**Hand-over after the visit: closed shake flask with tubing cap**

The customer grows suspension cells and loses batches whenever a flask is opened. They want a single-use 3 L shake flask, delivered closed and sterile, that stays closed until it is thrown away. They expect 20,000 a year. Works cost should be about 45 euros, complete.

**Use**
- Medium and inoculum are pumped in from two bags. Culture is drawn off through a third connection. Samples go into ISO 80369-7 luer lock syringes.
- Bags are joined on an open bench with no tube welder. We supply the bag's half of the joint too.
- After filling, the feed side is cut away and both ends must stay shut. Their lever cutter opens to 12 mm and has jaws 14 mm wide.
- It runs for a week at 37 °C and 80 rpm on a 50 mm orbit, in a shaker clamp for bases of 225 to 235 mm or on a sticky mat. There is 500 mm of height, lines included.

**Targets**
- Readable from 1 to 3 L in 100 mL steps, within 5% at the top.
- Gas exchange through at least 300 mm² of clear opening, behind a 0.2 µm sterile barrier.
- Transfer lines at least 4 mm clear, tight at 1 bar, and able to be shut by hand.
- At most 1.2 mL held in the sample line.
- At most 30 mL left after draw-off, with the flask tilted by 15°.
- No hand force above 45 N, the cutter apart.
- Empty mass at most 550 g, as waste is charged by weight.
- People will lift a full flask by its cap. A 30 N tug on a transfer line beside the cap must not shift it.
- Gamma irradiation at 25 to 45 kGy, and wiping with 70% ethanol. No metal may touch the culture.

The designer's answer:

**1. What three litres on a shaker ask for**

Full, the product weighs about 3.47 kg, or 34 N, and the cap has to carry that. At 80 rpm on a 50 mm orbit the sideways force is 3.47 × 0.025 × 8.38² = 6 N. The lines see 1 bar. The flask is vented and sees no pressure.

**2. A flask that stands on two feet**

- The shaker clamp fixes the base, so I take 230 mm. A cone at 30° to the vertical leads up to the neck. The 3 L level lies near 99 mm and the rim at 245 mm, which keeps the closure well above the liquid.
- Two moulded halves welded together would put a weld all round the culture. I blow the flask in one piece, in clear polycarbonate (PC).
- The wall is 1.6 mm: about 150,000 mm² × 1.6 × 0.0012 g/mm³ = 290 g. A 2.2 mm wall would add 108 g and take the product to 578 g, over the limit.
- A flat blown floor rocks if it warps outward. A round dome cures that but needs a moving base insert in the mould. The cost aim decides for a vault, 130 mm wide and 5 mm high, which draws with two mould halves.
- The flask then stands on two feet. Its shortest tipping lever is about 63 mm, so 34 × 63 = 2,140 N mm holds it against 6 × 60 = 360 N mm.
- The scale has 21 raised marks along the mould's pull. They are about 2.5 mm apart at 1 L and wider above.

**3. Lines that pass the cap without a joint**

- Barbs moulded into the cap would need a tube above and below, so two joints per line. Instead each silicone tube runs unbroken from the floor to its fitting.
- Medium and inoculum share one inlet through a Y. One cut then removes both feeds, and the cap has one hole fewer.
- Transfer tube is 9.5 × 6.35 mm. Sample tube is 4.8 × 1.6 mm: about 435 mm × 2.0 mm² = 0.87 mL, plus 0.14 mL in the valve. A 3.2 mm bore would hold 3.5 mL.
- A stainless anchor is glued round each tube. It snaps into four fingers under the roof, and its flange stops an outward pull.
- Separate O-rings would mean a seal for every insert. I pour one silicone casting, 6.5 mm thick, round all of them. It is also the cap's liner: the rim sinks 1 mm into it, or 15%. It covers the anchors' flanges by 0.8 mm, so the culture meets no metal.
- The cap is injection-moulded PC on a 70 mm thread of 6.35 mm pitch.

**4. A vent that sheds splashes**

A flat membrane in the roof would hold a film of liquid. I hang a PC pocket from the roof, open at the top and closed below, with a hydrophobic membrane on each upright side. The windows give 2 × 241 = 482 mm². The pocket's opening is 362 mm², narrowing to about 352 mm² above the windows.

**5. Joining bags on an open bench**

- A plug and socket would need two sets of moulds and could be ordered the wrong way round. I make both halves alike, so one body, one gasket and one cover serve all three ends, at 60,000 of each a year for the flasks alone.
- Each face is sealed by a film that folds back and wraps round a hinged cover. The halves latch with the films still on. The two covers then snap together and pull both films out in one go.
- Each gasket stands 0.6 mm proud and the latched faces stay 0.5 mm apart. Each is squeezed by 0.35 of 2.1 mm, or 17%.
- The barb's 7.8 mm crest stretches the tube's bore by 23%, and a cable tie backs it.

**6. Shutting and cutting the lines**

- A pinch clamp is threaded on each branch and on the outlet, so it can't be lost as a loose slide plate can. It is one polypropylene moulding, 17 mm wide: a loop, an arm, and a post with two teeth. The second tooth is the working one and leaves a reserve for creep.
- For the cut, an aluminium sleeve is glued round the inlet tube, 11 mm across, 51 mm long, with a 0.65 mm wall. The cutter crushes it as it shears, and each half holds its tube end shut. Two labels leave a 15.4 mm bare band for the 14 mm jaws.
- Above the sleeve the line turns over sideways, to stay within the height.

**7. A sample port that shuts itself**

A plain luer with a cap would be open whenever the cap is off. A slit silicone stem fills the port instead. A syringe tip of 3.94 mm goes (4.30 − 3.94) / 0.06 = 6 mm into the 6% taper and pushes the stem's head into a relief. There two ribs press on the slit's ends and open it. The stem's bellows brings it back.

**8. Making**

| Pieces | Process |
|---|---|
| Flask | blow moulding, lip sized and faced by the blow pin |
| Cap, valve cap, valve housing | injection moulding, unscrewing cores |
| Cartridge, connector bodies, covers, clamps, adapter, valve inlet | injection moulding, deep walls drafted by about 0.6° |
| Gaskets, valve stem | silicone moulding; the slit is knifed after the cure |
| Seal | poured into the upturned, primed cap |
| Anchors | turned from bar |
| Sleeve | skimmed and parted from drawn tube |
| Labels | die cut |
| Tubes | extruded, cut to length |
| Membranes, films, Y, cable ties | bought |

**9. Assembly**

1. Weld the membranes to the cartridge.
2. Snap the anchors into the cap from inside and put in the cartridge.
3. Thread and glue the three tubes. Pour and cure the seal.
4. Glue on the sleeve and wrap its labels.
5. Build the connectors: gasket, film, cover. Build the valve: stem, inlet, weld, cap, adapter.
6. Fit the Y and branches, thread on the clamps, push in the connectors and valve, and tighten the ties.
7. Feed the tubes into the flask, wet the rim and tighten the cap to 2.5 N m.
8. Leak test, bag and irradiate.

**10. Check against the brief**

| Target | Verdict |
|---|---|
| Scale readable, within 5% | not readable yet: the marks have no figures in the model, and these must be added; accuracy to be tested; 0.3 mm of wall drift over about 103,000 mm² shifts it by 31 mL, about 1% |
| Base 225 to 235 mm | met: 230.4 mm over the mould seam |
| Height 500 mm | met: about 449 mm to the highest pull tab, as the lines hang |
| Mass 550 g | met: 470 g |
| Gas opening 300 mm², 0.2 µm barrier | met: 352 mm² at the narrowest, behind 0.2 µm membranes |
| Standing at 80 rpm | to be tested, also for a sticky mat's grip on the two feet; 2,140 N mm holds it against 360 N mm |
| Joining bags on an open bench | to be tested for sterility |
| Lines 4 mm clear | to be tested where the inlet tube bends to a 23 mm radius before the Y; 4.5 mm at the connectors' barb ends; an open clamp flattens the bore to about 4.5 mm high |
| Tight at 1 bar, shut by hand | to be tested, also after a week at 37 °C |
| Sample line 1.2 mL | met: about 1.0 mL |
| 30 mL left when tilted | to be tested; estimate 20 mL |
| Hand force 45 N | to be tested; estimates are 39 N for the clamp, 30 N to join halves, 25 N for a syringe, 20 N for the films |
| Cutter | fits: 11.0 mm bare, 11.2 mm over the labels; shut ends to be tested |
| Lift by the cap | met: with the liner's push of about 110 N added, one thread turn sees 144 / (π × 67.8 × 2.1) = 0.32 MPa, and PC yields near 60 MPa |
| Closed until thrown away | to be tested for a week at 37 °C and 80 rpm; only friction keeps the cap from unscrewing, so it needs a lock if it works loose |
| 30 N tug | to be tested; glue 30 / (π × 9.5 × 17.7) = 0.06 MPa, finger ends 2.6 MPa |
| Luer syringe | to be tested |
| Gamma, ethanol | to be tested on finished units |
| No metal in the culture | met as delivered; that the crushed tube also keeps culture off the sleeve's cut edge is to be tested |
| 45 euros | not costed; the two-part flask mould, the single connector design and the standard bought goods serve it |

Trade-offs I accept, except the last:
- The outlet tube's mouth leaves about 190 mL (estimate) below its top if the flask is emptied upright.
- The port's taper is whole for only 2.8 mm and then runs on two ribs.
- The valve's lock threads have a lead of 4.8 mm, not the standard's 5, so they may only meet lugs.
- The cutter may need 100 to 250 N on its handles (estimate).
- Only the potting keeps the vent cartridge from being pushed into the flask. This one I don't accept yet: a thumb's push must be tried on potted caps, and the frame given snap lugs over the roof if the bond gives.

design.py (build123d, millimetres) builds the pieces and their assembly, and ends with product, the parts list, where each made piece names the folder of its shop programs. Its other words: bodies: what moves as one, the first standing still; joins: how the copies of a body hold; joints: a tree, each at 0 in the pose drawn; flexible: thin and springy; stops: copies that meet at the end of a range; followers: pushed along until they touch; order: each copy with the way it comes from, and how far; show: about six seconds of the product at work; along: threaded on before the wire is fixed; slings: cloth or cord fast to two bodies; bends: pressed aside as the other moves; in_place: wound, tied or threaded where it sits; limbs: a latch, tab or flap that bends as part of its piece; yearly: how many are made in a year; spec: the ratings, loads, sizes and flows of such a product. Part 1 of 2:

FILE: design.py
"""Closed 3 L shake flask with a vented multiport cap, aseptic connectors and a sample valve."""

from functools import cache
from math import pi, radians, tan

from build123d import *


DRAFT = 0.6
SLOPE = tan(radians(DRAFT))
UP, DOWN = (Align.CENTER, Align.CENTER, Align.MIN), (Align.CENTER, Align.CENTER, Align.MAX)

# Flask
BASE_D, HEEL_R, BELLY_R, SHOULDER_R = 230, 24, 30, 25
CONE_Z, CONE_ANGLE = 35, 30
NECK_D, BEAD_D, BEAD_Z = 66.5, 72, 222
NECK_Z = CONE_Z + (BASE_D - NECK_D) / 2 / tan(radians(CONE_ANGLE))
WALL = 1.6
PUSH_W, PUSH_UP = 130, 5  # the floor is pushed up as a vault between two feet, as a round dome would need a base insert
THREAD_D, THREAD_PITCH, THREAD_START = 70, 6.35, 1  # round bottle thread, nominal 70 mm, 2.16 deep
LIP_D, LIP_H, LIP_RAMP = 65.2, 1.2, 1.4  # the cap's crests pass over this lip, and the thread runs out into it
MARKS = range(1000, 3001, 100)  # mL
MARK_W, MARK_LONG, MARK_SHORT, MARK_HIGH = 0.9, 12, 6, 0.35
FRAME_Z, FRAME_W, FRAME_H = 85, 28, 20
SEAM_Z, SEAM_W = 26, 0.4
SCALE_FACING = 34

# Cap and cast seal
TOP_Z, CAP_D, CAP_H, ROOF = 253, 76.5, 28, 2.5
RIBS, RIB_DEEP, CAP_BAND = 72, 0.7, 3
SEAL_T, SEAL_SQUEEZE = 6.5, 1  # 10 Shore A; it takes 110 N, or 2.5 N m on the cap with the rim wetted
ROOF_Z = TOP_Z - ROOF
RIM_Z = ROOF_Z - SEAL_T + SEAL_SQUEEZE
INLET, OUTLET, SAMPLE = (18, -15), (6, 22), (-5, -22)

# Gas cartridge: an opening of 362 mm2
VENT_L, VENT_W, VENT_WALL, VENT_PROUD = 37, 14.5, 1.5, 1
VENT_DEEP, VENT_FLANGE, FLANGE_T, VENT_PLAY = 25, 1.3, 1.2, 0.3
WINDOW_L, WINDOW_H, WINDOW_Z = 18, 13.5, -15
MEMBRANE_T, MEMBRANE_LAP = 0.15, 2

# Tubing of 50 Shore A (outside, bore): 3/8 x 1/4 inch and 3/16 x 1/16 inch
TUBE, FINE_TUBE = (9.5, 6.35), (4.8, 1.6)
GLUE_GAP, TUBE_LEAD = 0.2, 0.2
# Anchors (tube, cone's foot, cone's tip)
ANCHOR, FINE_ANCHOR = (TUBE[0], 12.6, 10.6), (FINE_TUBE[0], 6.6, 5.9)
ANCHOR_H, ANCHOR_LAND = 9.5, 3
ANCHOR_LIP, ANCHOR_PLAY, ANCHOR_GROOVE = 0.7, 0.1, 0.8
FINGERS, FINGER_ARC, FINGER_L, FINGER_T, FINGER_BARB = 4, 30, 5, 1, 0.35  # snap fingers under the roof
FINGER_LEDGE = ANCHOR_GROOVE - ANCHOR_PLAY - FINGER_L
COLLAR_D, COLLAR_L, LABEL_L, LABEL_T, LABEL_GAP = 11, 51, 17.5, 0.1, 6

# Hose barbs (shank, crest, tip, length); the crests stretch the tube's bore by 23 and 28%
BARB, FINE_BARB = (7, 7.8, 6.2, 15.5), (1.7, 2.05, 1.5, 5.5)
BARB_BORE, FINE_BORE = 4.6, 0.9
BARB_CREST = 0.6  # of the length
Y_D, Y_ANGLE, Y_STEM, Y_ARM = 8.4, 30, 2.5, 9.5
TIE_W, TIE_T, TIE_HEAD, TIE_BITE, TIE_AT, FINE_TIE_AT = 2.5, 1, (5, 4.7, 3.6), 0.1, 7, 2.4

# Pinch clamp, with the tube along x and the pinch at the origin; corners are (x, y, radius)
CLAMP_W, CLAMP_WEB, CLAMP_HOLE = 17, 1.8, 10.6
CLAMP_OUTLINE = [
    (8.8, 24.6, 0.3), (-1, 15.4, 22), (-15.8, 10.6, 11), (-15.8, -12.2, 10), (5, -9.2, 25), (23, -10, 6.5),  # back
    (19.1, 14.2, 4), (20.2, 18.4, 0.5), (18.9, 19.2, 0.5),  # post
    (14.7, 13.1, 0.2), (16.7, 13.6, 0), (17.4, 12.2, 0), (16.3, 10.1, 0.2), (17.7, 10.4, 0),  # teeth: the first just closes the tube, the second keeps it shut
    (19.8, -7, 4), (4.2, -6.4, 4), (-0.3, -3.5, 1.3), (-3.9, -8.5, 1.2),  # base and its ridge
    (-14.1, -10.2, 8.3), (-14.1, 9.4, 8.6), (-4.6, 11.4, 3), (-0.4, 2, 1.2), (9.6, 23.9, 0.3)]  # loop and arm
CLAMP_POCKETS = [[(-4.1, 12.4, 0.5), (-0.4, 5.4, 0.5), (5.4, 19, 0.5), (-0.4, 13.8, 4)],
                 [(-2.4, -8.6, 0.4), (3.4, -7.7, 0.4), (-0.2, -5.2, 0.4)]]
GRIP_RIBS = [((-3.5, -10.35), 7.5, 9), ((-6.2, 13.7), 24, 7)]  # first rib, slant, count
GRIP_PITCH, GRIP_R = 1.3, 0.45
# On the second tooth the tube springs the ridges apart, so that they still pinch it once the clamp has relaxed in the incubator
LOOP_AT, POST_AT, ARM_TURN, POST_TURN = (-10, 2.5, 0), (20.5, -5, 0), 35, 10

# Genderless aseptic connector: the barb points to -z, the cover's hinge to -x, the latch to +y
PLATE_T, FACE_Z, BODY_R, BODY_WALL = 2, 10.5, 14, 1.6
BODY_X, BODY_W, TONGUE_X, SIDE_Y = 16, 17, 22.3, 11.5
LAND_D, GASKET_D, GASKET_SEAT_D, GASKET_SKIRT = 17, 11, 8.6, 2  # the film is sealed to a land 3 wide round the gasket
GASKET_H, GASKET_LIP, GASKET_PROUD, FACE_GAP = 2.1, 1.2, 0.6, 0.5  # the gaskets are squeezed 17% once two halves latch
GASKET_Z, GASKET_BORE = FACE_Z + GASKET_PROUD - GASKET_H, BARB_BORE + 0.4
LATCH_R, LATCH_ARC, LATCH_H, LATCH_WINDOW, LATCH_BAR_Z = (14.8, 16.8), 84, 19, 14, 13.8
SHROUD_R, SHROUD_W, SHROUD_H, SHROUD_Y = (18.6, 20.4), 27.6, 21, 12.5
CATCH_R, CATCH_W, LEAD_IN = 15.8, 10, 1.4
KEY_Y, KEY_W, KEY_H, KEY_PLAY = 3.8, 4, 2.4, 0.2
CATCH_Z = 2 * FACE_Z + FACE_GAP - LATCH_BAR_Z
HINGE_X, HINGE_Z, PIN_D, PIN_END, PIN_PLAY = -17.5, 7.5, 2.2, 13.4, 0.2
PIN_FLATS, GATE_NIP, GATE_L, JAW_SLIT = 1.5, 0.2, 2.9, (3.5, 1)
EAR_X, EAR_Y, EAR_T, EAR_R, STOP_X = -21.5, 10.6, 2, 2.5, -13
COVER_W, COVER_T, COVER_Z, COVER_TOP, COVER_X = 20.4, 1.5, 13.3, 16.3, 19
COVER_OPEN, COVER_PAIRED = 190, 184  # on its stop, and snapped to the other half's cover
CHEEK_X, NOSE_X = -20.9, -19
HOOK_X, HOOK_Y, HOOK_W, HOOK_BITE, HOOK_Z, HOOK_FACE_Z = 20.2, 2.6, 4, 0.6, -0.9, 0.5
SLOT_W, LEDGE_X = 12, 20.8  # the hook of the other half's cover snaps over this ledge
TAB_X, TAB_Z, TAB_T, HOLLOW_W = 36.5, PLATE_T + 0.05, 1.6, 12.8
FILM_T, FILM_W, FILM_END, FILM_FOLD = 0.1, 17, 10.5, 0.45
PAD_X, PAD, PEG_X, PEG_Y, PEG_D = -8.5, (10, 10.5), -12, 7, 1.6

# Luer faces to ISO 80369-7: 6% taper, lock thread with two starts
LUER_MOUTH, LUER_TIP, LUER_L, LUER_TAPER = 4.3, 3.94, 7.5, 0.06
LUER_WEDGE = 0.04  # interference of the tightened adapter
HUB_D, HUB_L, LUG_D, LUG_W, LUG_T = 6.7, 5.5, 7.78, 3, 1.1
LOCK_D, LOCK_STARTS = 8, 2
LOCK_PITCH = 2.4  # the standard's 2.5 is just too coarse for the shop's threaded cores
# Sample valve, along z from the end of its tube
GRIP_D, GRIP_T, GRIP_LOBES, HUB_END = 11, 3, 10, 8.7
VALVE_D, VALVE_WAIST, WAIST_Z, VALVE_COLLAR = 12.5, 10.5, 14.7, 10
WELD_Z, PORT_Z, PORT_FLANGE = 20, 31, 1.3
SPIGOT_D, SPIGOT_L, SPIGOT_PLAY, PORT_ROOT = 10, 0.8, 0.1, 7.6
DIRECTOR_D, DIRECTOR_H = 11.2, 0.35  # the ridge that melts into the housing in the ultrasonic weld
STROKE = (LUER_MOUTH - LUER_TIP) / LUER_TAPER  # a syringe's tip wedges this far in
# As in such valves, the taper is whole only near the mouth, and runs on to its full depth on two ribs
RELIEF_D, RELIEF_Z, RELIEF_ANGLE, SLIT_RIB, SEAT_Z = 5.3, PORT_Z - 2.8, 12, 1.2, 21.4
MALE_Z = HUB_END - (LUER_MOUTH + LUER_WEDGE - LUER_TIP) / LUER_TAPER
VALVE_Z = MALE_Z + 2.1
FLOOR_Z, CHAMBER_D, VALVE_BORE = MALE_Z + LUER_L + 1.4, 8.2, 1.8
STEM_D, STEM_WALL, STEM_FOLD, STEM_SET = 6.8, 1.2, 0.6, 1.3  # 60 Shore A, oiled; drawn into the floor by its preload
STEM_SHOULDER, STEM_KEY_D, STEM_NECK_D, STEM_BORE = 20.6, 4.7, 3.5, 1.3
HEAD_D, HEAD_LAND, HEAD_T, HEAD_DISH = 4.4, 0.9, 1.6, 0.7
SLIT = (0.02, 2.5)  # cut with a knife, so that it is shut at rest
DUST_D, DUST_L, DUST_RIBS, DUST_Z = 11, 12, 8, WELD_Z + PORT_FLANGE + 0.3


def station(x, y, z, rise, swing=0, roll=0):
    """A place whose z axis rises by that angle from +x, and whose x axis points up."""
    return Pos(x, y, z) * Rot(Z=swing) * Rot(Y=90 - rise) * Rot(Z=180 + roll)


# Where the fittings hang on their tubes
COLLAR_BEND = station(*INLET, 268, 85)
COLLAR_AT = COLLAR_BEND * Pos(Z=6)
Y_AT = station(82, -15, 380.5, -3)
Y_BARBS = [Rot(X=180) * Pos(Z=Y_STEM), Rot(Y=Y_ANGLE) * Pos(Z=Y_ARM), Rot(Y=-Y_ANGLE) * Pos(Z=Y_ARM)]
CONNECTORS = [station(158.5, -20, 412, 13, -10, -4), station(141.5, -17, 326.5, -52, -9, 186), station(111.5, 45, 255, -42, 22, 180)]
VALVE_AT = station(-85, -22, 197, -104)
OUTLET_BEND = station(*OUTLET, 301.5, -9, 10, -24)
OUTLET_CLAMP = OUTLET_BEND * Pos(Z=47)
Y_PORTS = [Y_AT * barb for barb in Y_BARBS]
CONNECTOR_PORTS = [at * Rot(X=180) for at in CONNECTORS]
VALVE_PORT = VALVE_AT * Rot(X=180)


def along(at, z):
    return (at * Pos(Z=z)).position


def outline(corners):
    """A face from corners (x, y) or (x, y, radius)."""
    with BuildLine() as rim:
        FilletPolyline([c[:2] for c in corners], radius=[c[2] if len(c) > 2 else 0 for c in corners], close=True)
    face = Face(rim.wire())
    return face if face.normal_at().Z > 0 else -face


def drafted(plan, z0, z1):
    """The plan at z0, drawn to z1 and narrowing by the draft."""
    with BuildPart() as part:
        extrude(Pos(Z=z0) * plan, abs(z1 - z0), dir=(0, 0, z1 - z0))
        draft([f for f in part.faces() if abs(f.normal_at().Z) < 0.01], Plane((0, 0, z0), z_dir=(0, 0, z1 - z0)), DRAFT)
    return part.part


def turned(corners, arc=360):
    """A solid round z from corners (r, z) or (r, z, radius)."""
    with BuildPart() as part:
        with BuildSketch(Plane.XZ):
            add(outline(corners))
        revolve(revolution_arc=arc)
    return part.part


def barb_corners(barb):
    shank, crest, tip, length = barb
    return [(crest / 2, 0), (shank / 2, 0.2 * length), (shank / 2, BARB_CREST * length), (crest / 2, BARB_CREST * length), (tip / 2, length)]


def make_barb(barb):
    return turned([(0, 0), *barb_corners(barb), (0, barb[3])])


# ---- Flask
@cache
def flask_section(grow=0):
    """Half the section of the flask's outside, grown by that much."""
    r, neck, crest, lip = BASE_D / 2, NECK_D / 2, THREAD_D / 2, LIP_D / 2
    half = [(r, 0, HEEL_R), (r, CONE_Z, BELLY_R),
            (neck, NECK_Z, SHOULDER_R), (neck, BEAD_Z - 7, 15),
            (BEAD_D / 2, BEAD_Z - 1, 2), (BEAD_D / 2, BEAD_Z + 1.5, 2), (crest, BEAD_Z + 2.8, 2),
            (crest, RIM_Z - LIP_H - LIP_RAMP, 1.8), (lip, RIM_Z - LIP_H, 0.6), (lip, TOP_Z, 0)]
    with BuildSketch() as section:
        add(outline(half + [(-x, z, radius) for x, z, radius in reversed(half)]))
        if grow:
            offset(amount=grow)
        Rectangle(BASE_D, 2 * RIM_Z, align=(Align.MIN, Align.CENTER), mode=Mode.INTERSECT)
    return section.sketch


def flask_body(grow=0):
    vault = PUSH_W ** 2 / (8 * PUSH_UP) + PUSH_UP / 2
    with BuildPart() as body:
        add(Plane.XZ * flask_section(grow).face())
        revolve()
        with Locations(Pos(Z=PUSH_UP - vault) * Rot(Y=90)):
            Cylinder(vault - grow, 2 * BASE_D, mode=Mode.SUBTRACT)
    return body.part


def mark_heights():
    """The level of each graduated volume, summed in slices of the inside."""
    with BuildPart() as base:
        add(flask_body(-WALL))
        Box(BASE_D, BASE_D, 2 * SEAM_Z, mode=Mode.INTERSECT)
    step, levels, volume = 0.5, [], base.part.volume / 1000
    room, z = flask_section(-WALL).face(), SEAM_Z + step / 2
    while volume < MARKS[-1]:
        chord = room.intersect(Edge.make_line((0, z), (BASE_D, z)))
        ends = [v.X for v in chord.vertices()]
        more = pi * (max(ends) ** 2 - min(ends) ** 2) * step / 1000
        levels += [z + step * ((mark - volume) / more - 0.5) for mark in MARKS if volume < mark <= volume + more]
        volume, z = volume + more, z + step
    return levels


@cache
def flask_outside():
    levels, left = mark_heights(), (Align.MAX, Align.CENTER)
    with BuildPart() as marks:
        with BuildSketch(Plane.YZ):  # scale
            for mark, z in zip(MARKS, levels):
                with Locations((0, z)):
                    Rectangle(MARK_SHORT if mark % 200 else MARK_LONG, MARK_W, align=left)
            with Locations((0, (levels[0] + levels[-1]) / 2)):
                Rectangle(MARK_W, levels[-1] - levels[0] + MARK_W)
        extrude(amount=-BASE_D)
        with BuildSketch(Plane.YZ):  # label frame
            with Locations((0, FRAME_Z)):
                RectangleRounded(FRAME_W, FRAME_H, 3)
                RectangleRounded(FRAME_W - 2 * MARK_W, FRAME_H - 2 * MARK_W, 3 - MARK_W, mode=Mode.SUBTRACT)
        extrude(amount=BASE_D)
        add(flask_body(MARK_HIGH), mode=Mode.INTERSECT)
    with BuildPart() as seam:  # of the mould's halves, from the base's seam to the neck's bead
        extrude(Plane.YZ * flask_section(SEAM_W / 3).face(), SEAM_W / 2, both=True)
        with Locations((0, 0, SEAM_Z)):
            Box(BASE_D, 2 * BASE_D, BEAD_Z - SEAM_Z, align=UP, mode=Mode.INTERSECT)
        mirror(about=Plane.XZ)
    with BuildPart() as outside:
        add(flask_body())
        add([marks.part, seam.part])
        with Locations((0, 0, SEAM_Z)):  # seam of the base
            Cylinder(BASE_D / 2 + SEAM_W / 2, SEAM_W)
    return outside.part


def make_flask():
    with BuildPart() as flask:
        add(flask_outside())
        add(flask_body(-WALL), mode=Mode.SUBTRACT)
    return flask.part


# ---- Cap: z = 0 under the roof
PORTS = [(INLET, ANCHOR), (OUTLET, ANCHOR), (SAMPLE, FINE_ANCHOR)]
SKIRT = CAP_H - ROOF


def snap_finger(foot):
    back, barb = (foot + ANCHOR_PLAY) / 2, foot / 2 - FINGER_BARB
    return turned([(back, 0), (foot / 2, FINGER_LEDGE), (barb, FINGER_LEDGE), (barb, FINGER_LEDGE - 0.3), (barb + 0.2, -FINGER_L),
                   (foot / 2 + FINGER_T, -FINGER_L), (back + FINGER_T + 0.05, 0)], FINGER_ARC)


def make_cap():
    r = CAP_D / 2
    with BuildPart() as cap:
        add(turned([(0, 0), (THREAD_D / 2, 0), (THREAD_D / 2, 1 - SKIRT), (THREAD_D / 2 + 0.7, -SKIRT), (r, -SKIRT),
                    (r - CAP_H * SLOPE, ROOF, 2.5), (0, ROOF)]))
        with Locations((0, 0, CAP_BAND - SKIRT)), PolarLocations(r + 1.1 - RIB_DEEP, RIBS):  # flutes between the ribs
            Cone(1.1, 1.1 + CAP_H * SLOPE, CAP_H, align=UP, mode=Mode.SUBTRACT)
        with BuildSketch():
            SlotOverall(VENT_L + VENT_PLAY, VENT_W + VENT_PLAY)
            for at, (_, foot, _) in PORTS:
                with Locations(at):
                    Circle((foot + ANCHOR_PLAY) / 2)
        extrude(amount=ROOF, mode=Mode.SUBTRACT)
        for at, (_, foot, _) in PORTS:
            with Locations(at), PolarLocations(0, FINGERS, start_angle=-FINGER_ARC / 2):
                add(snap_finger(foot))
    return cap.part


def anchor_diameters(anchor):
    """Bore, groove, flange, foot and tip."""
    tube, foot, tip = anchor
    return tube + GLUE_GAP, foot - 2 * FINGER_BARB - ANCHOR_PLAY, foot + 2 * ANCHOR_LIP, foot, tip


def make_anchor(anchor):
    """Pushed through the roof from inside, until the fingers snap into its groove and its flange meets their ends."""
    bore, groove, flange, foot, tip = (d / 2 for d in anchor_diameters(anchor))
    end, shoulder, top = -FINGER_L - ANCHOR_LIP, ANCHOR_GROOVE - FINGER_L, ROOF + ANCHOR_H
    return turned([(bore, end), (flange, end), (flange, -FINGER_L), (groove, -FINGER_L), (groove, shoulder), (foot, shoulder),
                   (foot, ROOF + ANCHOR_LAND), (tip, top), (bore + TUBE_LEAD, top), (bore, top - TUBE_LEAD)])


def cartridge_outside():
    with BuildPart() as outside:
        with BuildSketch():
            SlotOverall(VENT_L, VENT_W)
        extrude(amount=ROOF + VENT_PROUD, taper=DRAFT)
        fillet(outside.edges().group_by(Axis.Z)[-1], 0.5)
        with BuildSketch():
            SlotOverall(VENT_L, VENT_W)
        extrude(amount=-VENT_DEEP, taper=DRAFT)
        fillet(outside.edges().group_by(Axis.Z)[0], 1)
        with BuildSketch():
            SlotOverall(VENT_L + 2 * VENT_FLANGE, VENT_W + 2 * VENT_FLANGE)
        extrude(amount=-FLANGE_T)
    return outside.part


def cartridge_pocket():
    with BuildPart() as pocket:
        with BuildSketch(Plane.XY.offset(ROOF + VENT_PROUD)):
            SlotOverall(VENT_L - 2 * VENT_WALL, VENT_W - 2 * VENT_WALL)
        extrude(amount=VENT_WALL - VENT_DEEP - ROOF - VENT_PROUD, taper=DRAFT)
    return pocket.part


def cartridge_windows():
    with BuildPart() as windows:
        with BuildSketch(Plane.XZ):
            with Locations((0, WINDOW_Z)):
                RectangleRounded(WINDOW_L, WINDOW_H, 1.5)
        extrude(amount=4 * VENT_W, both=True)
    return windows.part


def make_cartridge():
    with BuildPart() as frame:
        add(cartridge_outside())
        add(cartridge_pocket(), mode=Mode.SUBTRACT)
        add(cartridge_windows(), mode=Mode.SUBTRACT)
    return frame.part


MEMBRANES = [Rot(Z=turn) * Pos(0, -VENT_W / 2 - WINDOW_Z * SLOPE, WINDOW_Z) * Rot(X=90 + DRAFT) for turn in (0, 180)]


def make_membrane():
    with BuildPart() as membrane:
        with BuildSketch():
            RectangleRounded(WINDOW_L + 2 * MEMBRANE_LAP, WINDOW_H + 2 * MEMBRANE_LAP, 2)
        extrude(amount=MEMBRANE_T)
    return membrane.part


def make_seal():
    """Poured into the upturned cap, round the tubes, the anchors and the cartridge; it locks the snap fingers."""
    with BuildPart() as seal:
        with Locations((0, 0, -SEAL_T)):
            Cylinder(THREAD_D / 2, SEAL_T, align=UP)
        add(cartridge_outside(), mode=Mode.SUBTRACT)
        for at, (tube, foot, _) in PORTS:
            with Locations(at):
                CounterBoreHole(tube / 2, (foot + ANCHOR_PLAY) / 2, FINGER_L)
                with Locations((0, 0, -FINGER_L)):
                    Cylinder(foot / 2 + ANCHOR_LIP, ANCHOR_LIP, align=DOWN, mode=Mode.SUBTRACT)
                with PolarLocations(0, FINGERS, start_angle=-FINGER_ARC / 2):
                    add(snap_finger(foot), mode=Mode.SUBTRACT)
    return seal.part


# ---- Tubes, in the product's frame: each run is its corners (x, y, z) with their bend radii
BRANCH_BEND = BARB[3] + 4
RUNS = {
    "inlet": [((82, -48, 7), 0), ((27, -16, 10), 52), ((-23, -15, 66), 86), ((-23, -14, 148), 145), ((*INLET, 230), 50),
              (COLLAR_BEND.position, 100), (along(COLLAR_AT, COLLAR_L + 22), 60), (along(Y_PORTS[0], 28), 23), (Y_PORTS[0].position, 0)],
    "outlet": [((88, -22, 6.5), 0), ((62, -5, 10), 120), ((13, 20, 16), 40), ((-20, 22, 84), 110), ((*OUTLET, 220), 150), (OUTLET_BEND.position, 32),
               (along(OUTLET_CLAMP, 20), 55), (along(CONNECTOR_PORTS[2], 21), 55), (CONNECTOR_PORTS[2].position, 0)],
    "sample": [((-13, 15, 9.5), 0), ((-5, -6, 9.5), 15), ((12, -25, 10), 16), ((15, -26, 66), 250), ((-3, -25, 165), 300), ((*SAMPLE, 230), 200),
               ((*SAMPLE, 279.5), 15.5), ((-42, -22, 279.5), 28), (along(VALVE_PORT, 38), 150), (VALVE_PORT.position, 0)],
    **{name: [(y.position, 0), (along(y, BRANCH_BEND), 40), (along(end, BRANCH_BEND), 40), (end.position, 0)]
       for name, y, end in zip(("upper", "lower"), Y_PORTS[1:], CONNECTOR_PORTS)}}


def make_tube(run, size=TUBE):
    corners, radii = zip(*RUNS[run])
    start, second = Vector(corners[0]), Vector(corners[1])
    with BuildPart() as tube:
        with BuildLine():
            FilletPolyline(*map(Vector, corners), radius=radii[1:-1])
        with BuildSketch(Plane(start, z_dir=second - start)):
            Circle(size[0] / 2)
            Circle(size[1] / 2, mode=Mode.SUBTRACT)
        sweep()
    return tube.part


def make_collar():
    with BuildPart() as collar:
        Cylinder(COLLAR_D / 2, COLLAR_L, align=UP)
        Hole((TUBE[0] + GLUE_GAP) / 2)
        chamfer(collar.edges().group_by(Axis.Z)[0].sort_by(SortBy.LENGTH)[0], TUBE_LEAD)
    return collar.part


def make_label():
    with BuildPart() as label:
        with BuildSketch(Plane.XZ):
            with Locations((COLLAR_D / 2, 0)):
                Rectangle(LABEL_T, LABEL_L, align=Align.MIN)
        revolve(revolution_arc=360 - LABEL_GAP)
    return label.part


def make_tie(tube):
    """Cable tie 2.5 x 100, drawn tight round a tube along z, its tail cut off."""
    r = tube[0] / 2 - TIE_BITE
    with BuildPart() as tie:
        with Locations((r + TIE_HEAD[2] / 2, r / 2, 0)):
            Box(TIE_HEAD[2], TIE_HEAD[0], TIE_HEAD[1])
            fillet(tie.edges(), 0.6)
            Box(TIE_HEAD[2] + 1, TIE_T, TIE_W)
        Cylinder(r + TIE_T, TIE_W)
        Hole(r)
    return tie.part


def make_y_fitting():
    """Barbed Y for 1/4 inch tubing, as sold."""
    with BuildPart() as fitting:
        for at in Y_BARBS:
            with Locations(at):
                Cylinder(Y_D / 2, at.position.length, align=DOWN)
                add(make_barb(BARB))
        for at in Y_BARBS:
            with Locations(at * Pos(Z=BARB[3])):
                Cylinder(BARB_BORE / 2, at.position.length + BARB[3], align=DOWN, mode=Mode.SUBTRACT)
    return fitting.part


# ---- Pinch clamp
def clamp_holes():
    """The tube's ways through the loop and through the post."""
    holes = []
    for x, length, reach in ((-6, 14, -30), (14, 12.6, 30)):
        with BuildPart() as hole:
            with BuildSketch(Plane.YZ.offset(x)):
                SlotOverall(length, CLAMP_HOLE)
            extrude(amount=reach)
        holes.append(hole.part)
    return holes


def make_clamp():
    with BuildPart() as clamp:
        add(drafted(outline(CLAMP_OUTLINE), 0, CLAMP_W / 2))
        for at, slant, count in GRIP_RIBS:
            with Locations(Pos(at) * Rot(Z=slant)), GridLocations(GRIP_PITCH, 0, count, 1, align=Align.MIN):
                Cone(GRIP_R, GRIP_R - CLAMP_W / 2 * SLOPE, CLAMP_W / 2, align=UP)
        for pocket in CLAMP_POCKETS:
            add(drafted(outline(pocket), CLAMP_W / 2, CLAMP_WEB / 2), mode=Mode.SUBTRACT)
        mirror(about=Plane.XY)
        add(clamp_holes(), mode=Mode.SUBTRACT)
    return clamp.part


def clamp_on(run, roll):
    """On the straight middle of a branch, its arm downward."""
    start, leg = RUNS[run][1][0], RUNS[run][2][0] - RUNS[run][1][0]
    return Plane(start + leg * 0.45, x_dir=leg, z_dir=Vector(0, 0, 1).cross(leg)).location * Rot(X=roll)


# ---- Aseptic connector
def arc_wall(radii, width, side, start=SIDE_Y - 0.5):
    """Plan of a curved wall on the latch's side (1) or the shroud's (-1)."""
    with BuildSketch() as plan:
        Circle(radii[1])
        Circle(radii[0], mode=Mode.SUBTRACT)
        with Locations((0, side * (start + radii[1]))):
            Rectangle(width, 2 * radii[1], mode=Mode.INTERSECT)
    return plan.face()


def latch_end(r, beside=0):
    """A point on the latch's radial end, or so far beside it."""
    at = Vector(beside, r).rotate(Axis.Z, -LATCH_ARC / 2)
    return at.X, at.Y


def body_plan(inset=0):
    with BuildSketch() as plan:
        Circle(BODY_R - inset)
        with Locations(((STOP_X + BODY_X) / 2, 0)):
            Rectangle(BODY_X - STOP_X - 2 * inset, BODY_W - 2 * inset)
    return plan.face()


def back_plate():
    """It carries the latch and the shroud, and ends in the tongue for the cover's hook."""
    edge = [(STOP_X + 0.5, SIDE_Y, 0), (-10.9, SIDE_Y + 1, 0), (10.9, SIDE_Y + 1, 0), (TONGUE_X, BODY_W / 2, 3)]
    with BuildSketch() as plan:
        add(arc_wall((BODY_R - 1, LATCH_R[0] + 0.5), SHROUD_W, 1))
        add(arc_wall((BODY_R - 1, SHROUD_R[0] + 0.5), SHROUD_W - 0.4, -1))
        add(outline(edge + [(x, -y, r) for x, y, r in reversed(edge)]))
        Circle(BODY_R - 0.5)
    return plan.face()


def body_latch():
    x, y = latch_end(2 * LATCH_R[1])
    with BuildPart() as latch:
        add(drafted((arc_wall(LATCH_R, SHROUD_W, 1, 0) & outline([(0, 0), (x, y), (-x, y)])).face(), 0, LATCH_H))
        chamfer(latch.edges().group_by(Axis.Z)[-1].sort_by(SortBy.LENGTH)[:2], LEAD_IN)
        with Locations((0, 0, LATCH_H)):  # ramp that rides over the other half's catch
            Cone(LATCH_R[0], CATCH_R, 3, align=DOWN, mode=Mode.SUBTRACT)
    return latch.part


def body_shroud():
    """Two webs tie it to the body and centre the other half's latch; its ends turn in, and one bears on that half's ear."""
    x, y = SHROUD_W / 2, SHROUD_Y
    lip = [(x - BODY_WALL, y), (x, y), (x, y + 2), (x - BODY_WALL, y + 2)]
    web = [latch_end(BODY_R - 0.5), latch_end(SHROUD_R[0] + 0.3), (x - 0.5, y + 0.3), latch_end(BODY_R - 0.5, BODY_WALL)]
    with BuildSketch() as plan:
        add(outline([(u, -v) for u, v in lip]))
        mirror(about=Plane.YZ)
        add(arc_wall(SHROUD_R, SHROUD_W, -1, y + 1))
    with BuildPart() as shroud:
        add(drafted(outline([(u, -v) for u, v in web]), 0, FACE_Z))
        mirror(about=Plane.YZ)
        add(drafted(plan.face(), 0, SHROUD_H))
        with BuildSketch(Plane.YZ):
            add(outline([(-y, SHROUD_H - 3), (-y, SHROUD_H), (-y - LEAD_IN - 0.2, SHROUD_H)]))
        extrude(amount=SHROUD_W, both=True, mode=Mode.SUBTRACT)
    return shroud.part


def body_windows():
    """The latch's window, and the slot behind the catch."""
    return [drafted(arc_wall((BODY_R - 0.3, r), width, side), 0, top)
            for side, width, r, top in ((1, LATCH_WINDOW, LATCH_R[1] + 1, LATCH_BAR_Z), (-1, CATCH_W + 1, CATCH_R + 0.4, CATCH_Z))]


def pin_slots():
    """The flats of the cover's pins line up with these gates once two covers are paired, and snap past a nib on each slit upper jaw."""
    half = (PIN_FLATS + PIN_PLAY) / 2
    with BuildPart() as slots:
        with BuildSketch(Plane.XZ):
            with Locations((HINGE_X, HINGE_Z)):
                Circle((PIN_D + PIN_PLAY) / 2)
                SlotOverall(*JAW_SLIT, align=(Align.MIN, Align.CENTER))
                add(outline([(0, half), (-1.3, half), (-GATE_L, PIN_FLATS - GATE_NIP - half), (-4.5, 1.5), (-4.5, -1.5), (-3.3, -half), (0, -half)]))
        extrude(amount=4 * PIN_END, both=True)
    return slots.part


def body_bore():
    return turned([(0, -BARB[3]), (BARB_BORE / 2 - 0.05, -BARB[3]), (GASKET_BORE / 2, GASKET_Z), (GASKET_SEAT_D / 2, GASKET_Z),
                   (GASKET_SEAT_D / 2 + 0.08, PLATE_T), (GASKET_D / 2 - 0.1, PLATE_T), (GASKET_D / 2, FACE_Z), (0, FACE_Z)])


def make_connector_body():
    with BuildPart() as body:
        add(drafted(body_plan(), 0, FACE_Z))
        add(drafted(body_plan(BODY_WALL), FACE_Z, PLATE_T), mode=Mode.SUBTRACT)  # cored out round the film's land
        Cone(LAND_D / 2 + FACE_Z * SLOPE, LAND_D / 2, FACE_Z, align=UP)
        extrude(back_plate(), PLATE_T)
        add([body_latch(), body_shroud()])
        with BuildPart():  # the other half's latch rides up this catch and drops behind it
            add(turned([(BODY_R - 1, CATCH_Z), (CATCH_R, CATCH_Z), (CATCH_R, CATCH_Z + 0.4), (BODY_R + 0.5, FACE_Z), (BODY_R - 1, FACE_Z)]))
            with Locations((0, -CATCH_R, CATCH_Z)):
                Box(CATCH_W, CATCH_R, FACE_Z, mode=Mode.INTERSECT)
        ear = [(STOP_X + 0.1, 7), (STOP_X + 0.1, EAR_Y), (EAR_X, EAR_Y), (EAR_X, EAR_Y + EAR_T), (STOP_X + 0.3, EAR_Y + EAR_T), (-9.7, 9.3), (-11, 7)]
        for side in (1, -1):  # the ears' slanted roots leave the latch free to bend
            add(drafted(outline([(x, side * y) for x, y in ear]), 0, FACE_Z))
        fillet(body.edges().filter_by(Axis.Y).group_by(Axis.X)[0], EAR_R)
        with BuildPart() as key:  # it enters the other half's notch, so that the latches can't slip off sideways
            with Locations((BODY_X - BODY_WALL / 2 - 0.05, KEY_Y, FACE_Z)):
                Box(BODY_WALL - 0.2, KEY_W, KEY_H, align=UP)
            chamfer(key.edges().filter_by(Axis.X).group_by(Axis.Z)[-1], 0.8)
        with Locations((BODY_X, -KEY_Y, FACE_Z)):
            Box(3 * BODY_WALL, KEY_W + KEY_PLAY, KEY_H, align=DOWN, mode=Mode.SUBTRACT)
        with BuildSketch(Plane.XZ.offset(-HOOK_Y)):  # slot for the cover's hook
            with Locations((HOOK_X, 0)):
                add(outline([(-2.3, 0), (0.3, 0), (0.07, HOOK_FACE_Z), (1, PLATE_T), (-2.4, PLATE_T)]))
        extrude(amount=HOOK_W / 2 + 0.6, both=True, mode=Mode.SUBTRACT)
        with BuildSketch(Plane.XZ):  # the tab dips over the tongue's tip as the hook gives
            add(outline([(HOOK_X, PLATE_T), (TONGUE_X, PLATE_T - 0.3), (TONGUE_X, PLATE_T)]))
        extrude(amount=BODY_W, both=True, mode=Mode.SUBTRACT)
        with Locations(Rot(X=180)):
            add(make_barb(BARB))
        add([*body_windows(), pin_slots(), body_bore()], mode=Mode.SUBTRACT)
    return body.part


def make_gasket():
    """Its skirt is pressed into the groove round its seat; its lip stands proud of the face."""
    bore, inner, outer = GASKET_BORE / 2, GASKET_SEAT_D / 2 - 0.05, GASKET_D / 2 + 0.2
    return turned([(bore, 0), (inner, 0), (inner, -GASKET_SKIRT, 0.4), (outer, -GASKET_SKIRT, 0.6), (outer, 0.6),
                   (bore + GASKET_LIP, GASKET_H, 0.3), (bore, GASKET_H, 0.15)])


COVER_SIDE = [(CHEEK_X, HINGE_Z - 2, 2), (HINGE_X + 2, HINGE_Z - 2, 2), (HINGE_X + 2.1, FACE_Z + 0.3), (COVER_X - 2.2, FACE_Z + 0.3),
              (COVER_X - 2.1, TAB_Z), (COVER_X + 1.4, TAB_Z), (COVER_X + 1.2, COVER_TOP, 2.5), (CHEEK_X + 0.15, COVER_TOP, 2.5)]


def hook_window():
    """The slot in the tab: the cover's own hook hangs in one half, and that of its twin enters the other."""
    crest, y = HOOK_X + HOOK_BITE + 0.6, SLOT_W / 2
    with BuildPart() as window:
        with BuildSketch(Plane.XY.offset(HOOK_Z)):
            add(outline([(COVER_X, -y), (LEDGE_X, -y), (LEDGE_X, 0), (crest, 0), (crest, y), (COVER_X, y)]))
        extrude(amount=FACE_Z)
    return window.part


def make_cover():
    inner, top = COVER_W / 2 - COVER_T, COVER_Z + COVER_T
    with BuildPart() as cover:
        with BuildSketch(Plane.XZ):  # plate and end wall
            add(outline([(NOSE_X, COVER_Z, 0.7), (COVER_X - 1.4, COVER_Z, 0.5), (COVER_X - 1.1, TAB_Z), (COVER_X, TAB_Z),
                         (COVER_X - 0.15, top, 2), (NOSE_X, top, 0.7)]))
            with Locations((FILM_TAIL + 0.9, top)):  # rib at the film's end
                Rectangle(1, 1.6)
        extrude(amount=inner + 0.5, both=True)
        with BuildPart():  # side walls
            with BuildSketch(Plane.XZ):
                add(outline(COVER_SIDE))
            extrude(amount=COVER_W, both=True)
            with BuildSketch(Plane.YZ):
                add(outline([(inner + 0.15, TAB_Z), (COVER_W / 2 + 0.15, TAB_Z), (COVER_W / 2, COVER_TOP), (inner + 0.05, COVER_TOP), (inner, COVER_Z)]))
                mirror(about=Plane.YZ)
            extrude(amount=TAB_X, both=True, mode=Mode.INTERSECT)
        with BuildPart():  # pull tab
            with BuildSketch(Plane.XZ):
                add(outline([(COVER_X - 1, TAB_Z), (28, TAB_Z, 20), (TAB_X, TAB_Z + 0.8), (TAB_X, TAB_Z + 3.6, 0.6), (TAB_X - 2.5, TAB_Z + 3.6, 0.6),
                             (29, TAB_Z + TAB_T, 6), (COVER_X - 1, TAB_Z + TAB_T)]))
                with Locations(*((27 + 2.4 * k, TAB_Z + 1.5 + 0.2 * k * k) for k in range(3))):  # grip ribs
                    Circle(0.6)
            extrude(amount=COVER_W, both=True)
            edge = [(COVER_X - 1, COVER_W / 2 - 0.2, 0), (31, COVER_W / 2 - 0.2, 8), (TAB_X - 0.2, 7, 2)]
            add(drafted(outline(edge + [(x, -y, r) for x, y, r in reversed(edge)]), 0, FACE_Z), mode=Mode.INTERSECT)
        with BuildSketch(Plane.XZ):  # finger hollow under the tab
            add(outline([(27.5, TAB_Z - 0.3), (TAB_X - 1.4, TAB_Z - 0.3), (TAB_X - 1.7, TAB_Z + 2.3, 0.8)]))
        extrude(amount=HOLLOW_W / 2, both=True, mode=Mode.SUBTRACT)
        add(hook_window(), mode=Mode.SUBTRACT)
        with BuildSketch(Plane.XZ.offset(-HOOK_Y)):  # the hook snaps through the body's tongue; the end wall is its spring
            add(outline([(COVER_X - 0.5, TAB_Z + 4), (COVER_X - 0.5, TAB_Z), (COVER_X, TAB_Z), (COVER_X + 0.4, HOOK_Z - 1.4), (HOOK_X, HOOK_Z - 1.4),
                         (HOOK_X + HOOK_BITE, HOOK_Z), (HOOK_X, HOOK_FACE_Z), (HOOK_X - 0.05, TAB_Z + 1)]))
        extrude(amount=HOOK_W / 2, both=True)
        with BuildSketch(Plane.XY.offset(top)):  # pad and pegs that anchor the film
            with Locations((PAD_X, 0)):
                RectangleRounded(*PAD, 1.5)
                RectangleRounded(PAD[0] - 4, PAD[1] - 4, 0.8, mode=Mode.SUBTRACT)
            with Locations((PEG_X, PEG_Y), (PEG_X, -PEG_Y)):
                Circle(PEG_D / 2)
        extrude(amount=0.4)
        for side in (1, -1):  # hinge pins
            with BuildSketch(Plane((HINGE_X, side * (inner + 0.5), HINGE_Z), (1, 0, 0), (0, side, 0))):
                Circle(PIN_D / 2)
                Rectangle(PIN_D + 1, PIN_FLATS, rotation=side * COVER_PAIRED, mode=Mode.INTERSECT)
            extrude(amount=PIN_END - inner - 0.5)
        with Locations((3, 0, top + 1.2)):  # dimple
            Sphere(1.6, mode=Mode.SUBTRACT)
    return cover.part


FILM_LOW, FILM_TOP = FACE_Z + 2 * (FILM_T + FILM_FOLD), COVER_Z + COVER_T
FILM_WRAP = (FILM_TOP - FILM_LOW) / 2
WRAP_X, FILM_TAIL, FILM_WINDOW = NOSE_X + 0.5, PAD_X + PAD[0] / 2 + 3.2, (PAD[0] + 0.2, PAD[1] + 0.2, 1.5)


def make_film():
    """Sealed over the gasket, folded back, led round the cover's hinge end and sealed to its outside."""
    with BuildPart() as film:
        with BuildSketch(Plane.XZ):
            with BuildLine():
                sealed = Line((-FILM_END, FACE_Z + FILM_T / 2), (FILM_END, FACE_Z + FILM_T / 2))
                fold = JernArc(sealed @ 1, (1, 0), FILM_FOLD + FILM_T / 2, 180)
                back = Line(fold @ 1, (WRAP_X, FILM_LOW - FILM_T / 2))
                wrap = JernArc(back @ 1, (-1, 0), FILM_WRAP + FILM_T / 2, -180)
                Line(wrap @ 1, (FILM_TAIL, FILM_TOP + FILM_T / 2))
            trace(line_width=FILM_T)
        extrude(amount=FILM_W / 2, both=True)
        for lift, mode in ((FILM_T, Mode.ADD), (0, Mode.SUBTRACT)):  # stretched by 2% over the gasket's lip
            with Locations((0, 0, FACE_Z + lift)):
                Cone(GASKET_D / 2, GASKET_BORE / 2 + GASKET_LIP, GASKET_PROUD, align=UP, mode=mode)
        with BuildSketch(Plane.XY.offset(FILM_TOP)):
            with Locations((PAD_X, 0)):
                RectangleRounded(*FILM_WINDOW)
            with Locations((PEG_X, PEG_Y), (PEG_X, -PEG_Y)):
                Circle(PEG_D / 2 + 0.1)
        extrude(amount=1, both=True, mode=Mode.SUBTRACT)
    return film.part


# ---- Sample valve
LUER_SMALL = LUER_MOUTH - LUER_L * LUER_TAPER
TAPER_END = PORT_Z - LUER_L
THROAT_D = LUER_MOUTH - (PORT_Z - RELIEF_Z) * LUER_TAPER
RAMP_END = RELIEF_Z - (RELIEF_D - THROAT_D) / 2 / tan(radians(RELIEF_ANGLE))


def adapter_bore():
    return turned([(0, -FINE_BARB[3]), (FINE_BORE / 2, -FINE_BARB[3]), (FINE_BORE / 2 + 0.08, HUB_END - LUER_L),
                   (LUER_SMALL / 2, HUB_END - LUER_L), (LUER_MOUTH / 2, HUB_END), (0, HUB_END)])


def luer_lugs():
    """They run in a male luer's lock thread; z = 0 at the hub's face."""
    with BuildPart() as lugs:
        with BuildSketch():
            Circle(LUG_D / 2)
            Rectangle(LUG_D + 1, LUG_W, mode=Mode.INTERSECT)
            Circle(HUB_D / 2 - 0.5, mode=Mode.SUBTRACT)
        extrude(amount=-LUG_T)
    return lugs.part


def make_adapter():
    """Female luer lock to hose barb; its taper wedges on the valve housing's."""
    with BuildPart() as adapter:
        Cylinder(GRIP_D / 2 - 0.6, GRIP_T, align=UP)
        with PolarLocations(GRIP_D / 2 - 1.1, GRIP_LOBES):
            Cylinder(1.1, GRIP_T, align=UP)
        with BuildSketch(Plane.XY.offset(HUB_END)):
            Circle(HUB_D / 2)
        extrude(amount=GRIP_T - HUB_END)
        with Locations((0, 0, HUB_END)):
            add(luer_lugs())
        with Locations(Rot(X=180)):
            add(make_barb(FINE_BARB))
        add(adapter_bore(), mode=Mode.SUBTRACT)
    return adapter.part


def make_valve_housing():
    """Male luer lock below, the stem's chamber above; the chamfer of the spigot's socket leads it in and takes the weld's flash."""
    root, r, socket = MALE_Z + LUER_L, VALVE_D / 2, (SPIGOT_D + SPIGOT_PLAY) / 2
    return turned([(VALVE_BORE / 2, MALE_Z), (LUER_TIP / 2, MALE_Z), (LUER_TIP / 2 + LUER_L * LUER_TAPER / 2, root), (LOCK_D / 2, root),
                   (LOCK_D / 2, VALVE_Z), (VALVE_COLLAR / 2, VALVE_Z), (VALVE_COLLAR / 2, 6.3), (r - 0.3, 6.3, 0.3), (r - 0.3, 8.2),
                   (r, 8.4), (r, 9.4), (VALVE_WAIST / 2 - 0.3, WAIST_Z, 16), (r, WELD_Z), (socket + 0.2, WELD_Z), (socket, WELD_Z - 0.4),
                   (socket, WELD_Z - SPIGOT_L), (CHAMBER_D / 2 + 0.1, WELD_Z - SPIGOT_L), (CHAMBER_D / 2, FLOOR_Z), (VALVE_BORE / 2 + 0.1, FLOOR_Z)])


def make_valve_inlet():
    """Female luer lock. Two ribs carry its taper through a ramped relief, key the stem and press on the ends of its slit."""
    with BuildPart() as inlet:
        add(turned([(LUER_MOUTH / 2, PORT_Z), (LUER_SMALL / 2, TAPER_END), (LUER_SMALL / 2 + 0.02, SEAT_Z + 0.8), (RELIEF_D / 2 + 0.05, SEAT_Z),
                    (STEM_D / 2 + 0.35, WELD_Z + 0.2), (STEM_D / 2 + 0.5, WELD_Z - SPIGOT_L),
                    (SPIGOT_D / 2, WELD_Z - SPIGOT_L), (SPIGOT_D / 2, WELD_Z), (VALVE_D / 2, WELD_Z), (VALVE_D / 2, WELD_Z + PORT_FLANGE, 0.4),
                    (PORT_ROOT / 2, WELD_Z + PORT_FLANGE), (PORT_ROOT / 2, PORT_Z - HUB_L - 0.4), (HUB_D / 2, PORT_Z - HUB_L), (HUB_D / 2, PORT_Z)]))
        with Locations(Pos(Z=PORT_Z) * Rot(Z=90)):
            add(luer_lugs())
        with BuildPart(mode=Mode.SUBTRACT):
            add(turned([(0, WELD_Z), (RELIEF_D / 2 + 0.05, WELD_Z), (RELIEF_D / 2, RAMP_END), (THROAT_D / 2 - 0.01, RELIEF_Z), (0, RELIEF_Z)]))
            with BuildSketch(Plane.XZ):
                with Locations((0, RAMP_END)):
                    Trapezoid(SLIT_RIB + 0.1, 10, 90 - DRAFT, rotation=180)
            extrude(amount=HUB_D, both=True, mode=Mode.SUBTRACT)
        add(turned([(DIRECTOR_D / 2 - 0.25, WELD_Z), (DIRECTOR_D / 2, WELD_Z - DIRECTOR_H), (DIRECTOR_D / 2 + 0.25, WELD_Z)]))
    return inlet.part


STEM_FOOT = FLOOR_Z - STEM_SET
BELLOWS = [(STEM_D / 2 - k % 2 * STEM_FOLD, STEM_FOOT + k * (STEM_SHOULDER - STEM_FOOT) / 4) for k in range(5)]


def stem_bore():
    return turned([(0, STEM_FOOT), *((r - STEM_WALL, z) for r, z in BELLOWS[:-1]), (STEM_BORE / 2, STEM_SHOULDER - 0.8),
                   (STEM_BORE / 2, PORT_Z - HEAD_T - 0.5), (0, PORT_Z - HEAD_T)])


def make_valve_stem():
    """A hollow spring: its two folds and its long neck each take half of the stroke. A syringe presses on the rim of the dished head and spreads the slit."""
    key, neck = STEM_KEY_D / 2, STEM_NECK_D / 2
    with BuildPart() as stem:
        add(turned([(0, STEM_FOOT), *BELLOWS, (key, SEAT_Z + 0.3), (key, RAMP_END - 0.9), (neck, RELIEF_Z - 0.5), (neck, PORT_Z - HEAD_T),
                    (HEAD_D / 2, PORT_Z - HEAD_LAND), (HEAD_D / 2, PORT_Z), (LUER_TIP / 2, PORT_Z), (0, PORT_Z - HEAD_DISH)]))
        add(stem_bore(), mode=Mode.SUBTRACT)
        with BuildSketch(Plane.YZ):  # grooves that run on the inlet's ribs, and keep the slit in line with them
            add(outline([(neck + 0.05, RELIEF_Z), (neck + 0.05, SEAT_Z + 0.4), (STEM_D, SEAT_Z + 0.4), (STEM_D, RELIEF_Z)]))
            mirror(about=Plane.YZ)
        extrude(amount=SLIT_RIB / 2 + 0.15, both=True, mode=Mode.SUBTRACT)
        with Locations((0, 0, PORT_Z)):
            Box(*SLIT, HEAD_T + 0.6, align=DOWN, mode=Mode.SUBTRACT)
    return stem.part


def make_valve_cap():
    """Its lock thread runs on the inlet's lugs until its roof seats."""
    r, foot = DUST_D / 2, DUST_Z
    with BuildPart() as cap:
        add(turned([(0, PORT_Z), (LOCK_D / 2, PORT_Z), (LOCK_D / 2, foot), (r, foot), (r - DUST_L * SLOPE, foot + DUST_L, 0.4),
                    (LOCK_D / 2, foot + DUST_L), (LOCK_D / 2 - 0.1, PORT_Z + 1.3), (0, PORT_Z + 1.3)]))
        with Locations((0, 0, foot)), PolarLocations(r - 0.3, DUST_RIBS):
            Cone(0.9, 0.9 - DUST_L * SLOPE, DUST_L - 1, align=UP)
    return cap.part

ROOF_AT = Pos(Z=ROOF_Z)
CLAMPS = [clamp_on("upper", 0), clamp_on("lower", -15), OUTLET_CLAMP * Plane.ZX.location * Pos(X=-1) * Rot(Y=1, Z=-4)]
TIES = [port * Pos(Z=TIE_AT) * Rot(Z=turn) for port, turn in zip(Y_PORTS + CONNECTOR_PORTS, (0, 0, 0, 0, 180, 180))]

if __name__ == "__main__":
    anchor, membrane, label, tie, clamp = make_anchor(ANCHOR), make_membrane(), make_label(), make_tie(TUBE), make_clamp()
    body, gasket, cover, film = make_connector_body(), make_gasket(), make_cover(), make_film()
    assembly = Compound(children=[
        Rot(Z=SCALE_FACING) * make_flask(),  # Flask-1
        ROOF_AT * make_cap(),  # Cap-1
        ROOF_AT * make_seal(),  # Cast seal-1
        ROOF_AT * make_cartridge(),  # Cartridge frame-1
        *[ROOF_AT * at * membrane for at in MEMBRANES],  # Membrane
        *[ROOF_AT * Pos(at) * anchor for at in (INLET, OUTLET)],  # Anchor
        ROOF_AT * Pos(SAMPLE) * make_anchor(FINE_ANCHOR),  # Small anchor-1
        Location() * make_tube("inlet"),  # Inlet tube-1
        Location() * make_tube("outlet"),  # Outlet tube-1
        Location() * make_tube("sample", FINE_TUBE),  # Sample tube-1
        Location() * make_tube("upper"),  # Upper branch tube-1
        Location() * make_tube("lower"),  # Lower branch tube-1
        COLLAR_AT * make_collar(),  # Collar-1
        *[COLLAR_AT * Pos(Z=z) * Rot(Z=-90) * label for z in (0.3, COLLAR_L - LABEL_L - 0.3)],  # Label
        Y_AT * make_y_fitting(),  # Y fitting-1
        *[at * clamp for at in CLAMPS],  # Pinch clamp
        *[at * body for at in CONNECTORS],  # Connector body
        *[at * Pos(Z=GASKET_Z) * gasket for at in CONNECTORS],  # Gasket
        *[at * film for at in CONNECTORS],  # Peel film
        *[at * cover for at in CONNECTORS],  # Cover
        *[at * tie for at in TIES],  # Cable tie
        VALVE_PORT * Pos(Z=FINE_TIE_AT) * Rot(Z=-50) * make_tie(FINE_TUBE),  # Small cable tie-1
        VALVE_AT * make_adapter(),  # Luer adapter-1
        VALVE_AT * make_valve_housing(),  # Valve housing-1
        VALVE_AT * make_valve_stem(),  # Valve stem-1
        VALVE_AT * make_valve_inlet(),  # Valve inlet-1
        VALVE_AT * make_valve_cap(),  # Valve cap-1
    ])


def made(folder, material, finish, **more):
    threads = {"threads": THREADS[folder]} if folder in THREADS else {}
    return {"folder": folder, "material": material, "finish": finish, **threads, **more}


def thread(male, d, pitch, z0, z1, starts=1):
    return {"male": male, "d": d, "pitch": pitch, "starts": starts, "from": [0, 0, z0], "to": [0, 0, z1]}


def point(at, x, y, z):
    return list((at * Pos(x, y, z)).position)


def way(at, x, y, z):
    return list((at * Pos(x, y, z)).position - at.position)


def dip_end(run):
    """Just inside the tube's lower mouth."""
    a, b = (Vector(corner) for corner, _ in RUNS[run][:2])
    return list(a + 3 * (b - a).normalized())


def joint(name, kind, on, at, origin, axis, travel, **more):
    """It moves the body of its own name; origin and axis are given in the frame `at`."""
    return {"name": name, "type": kind, "on": on, "moves": name, "at": point(at, *origin), "axis": way(at, *axis), "range": travel, **more}


def limb(name, of, box, at, root, axis, turn):
    return {"name": name, "of": of, "box": box, "at": point(at, *root), "axis": way(at, *axis), "range": [0, turn]}


def put(copy, at, axis, travel, **more):
    return {"put": [copy], "from": way(at, *axis), "travel": travel, **more}


def act(name, grip, at, by, curve, **more):
    move = {"from": curve[0][0], "to": curve[-1][0]} if "joint" in more else {}
    return {"act": name, **more, **move, "grip": grip, "at": at, "by": by, "curve": curve, "source": "worked"}


THREE, OUT, BACK = (1, 2, 3), (0, 0, 1), (0, 0, -1)
HINGE, HINGE_AXIS = (HINGE_X, 0, HINGE_Z), (0, -1, 0)
CAP_TURN, DUST_TURN, PEEL = 1020, 415, 50  # until each is free
HOOK_TURN, JAW_TURN, JAW_ROOT = 4.2, 3, HINGE_X + JAW_SLIT[0] - 0.3
JAWS = {"left jaw": EAR_Y + EAR_T / 2, "right jaw": -EAR_Y - EAR_T / 2}
CLAMP_TRAVELS = [[-10.8, 8.5], [-9.4, 7.4], [-4, 4]]  # tie to tie; on the outlet only the straight between its bends
ANCHORS = ["Anchor-1", "Anchor-2", "Small anchor-1"]
DIP_TUBES = ["Inlet tube-1", "Outlet tube-1", "Sample tube-1"]
BRANCHES = ["Upper branch tube-1", "Lower branch tube-1"]
CLAMPED = [*BRANCHES, "Outlet tube-1"]
HOSE_ENDS = [*((tube, "Y fitting-1", f"Cable tie-{n}") for n, tube in zip(THREE, ["Inlet tube-1", *BRANCHES])),
             *((tube, f"Connector body-{n}", f"Cable tie-{n + 3}") for n, tube in zip(THREE, CLAMPED)),
             ("Sample tube-1", "Luer adapter-1", "Small cable tie-1")]
ALL_TIES = [tie for *_, tie in HOSE_ENDS]
CLOSURE = ["Cap-1", "Cast seal-1", "Cartridge frame-1", "Membrane-1", "Membrane-2", *ANCHORS, *DIP_TUBES, *BRANCHES, *ALL_TIES,
           "Collar-1", "Label-1", "Label-2", "Y fitting-1", "Luer adapter-1", "Valve housing-1", "Valve inlet-1",
           *(f"{piece}-{n}" for piece in ("Connector body", "Gasket") for n in THREE)]
THREADS = {"flask": [thread(True, THREAD_D, THREAD_PITCH, RIM_Z - LIP_H, BEAD_Z + 4)],
           "cap": [thread(False, THREAD_D, THREAD_PITCH, THREAD_START - SKIRT, -SEAL_T)],
           "valve_housing": [thread(False, LOCK_D, LOCK_PITCH, VALVE_Z, MALE_Z + LUER_L, LOCK_STARTS)],
           "valve_cap": [thread(False, LOCK_D, LOCK_PITCH, PORT_Z - HUB_L, PORT_Z, LOCK_STARTS)]}
VIOLET, MILKY = "clear #a79fdc plastic", "translucent white plastic"
TIE = {"bought": "cable tie 2.5 x 100, nylon, 80 N", "material": "pa66", "finish": "#0aa0e6 plastic", "grams": 0.3, "flexible": True}
product = {
    "name": "3 L shake flask with multiport aseptic cap",
    "yearly": 20000,
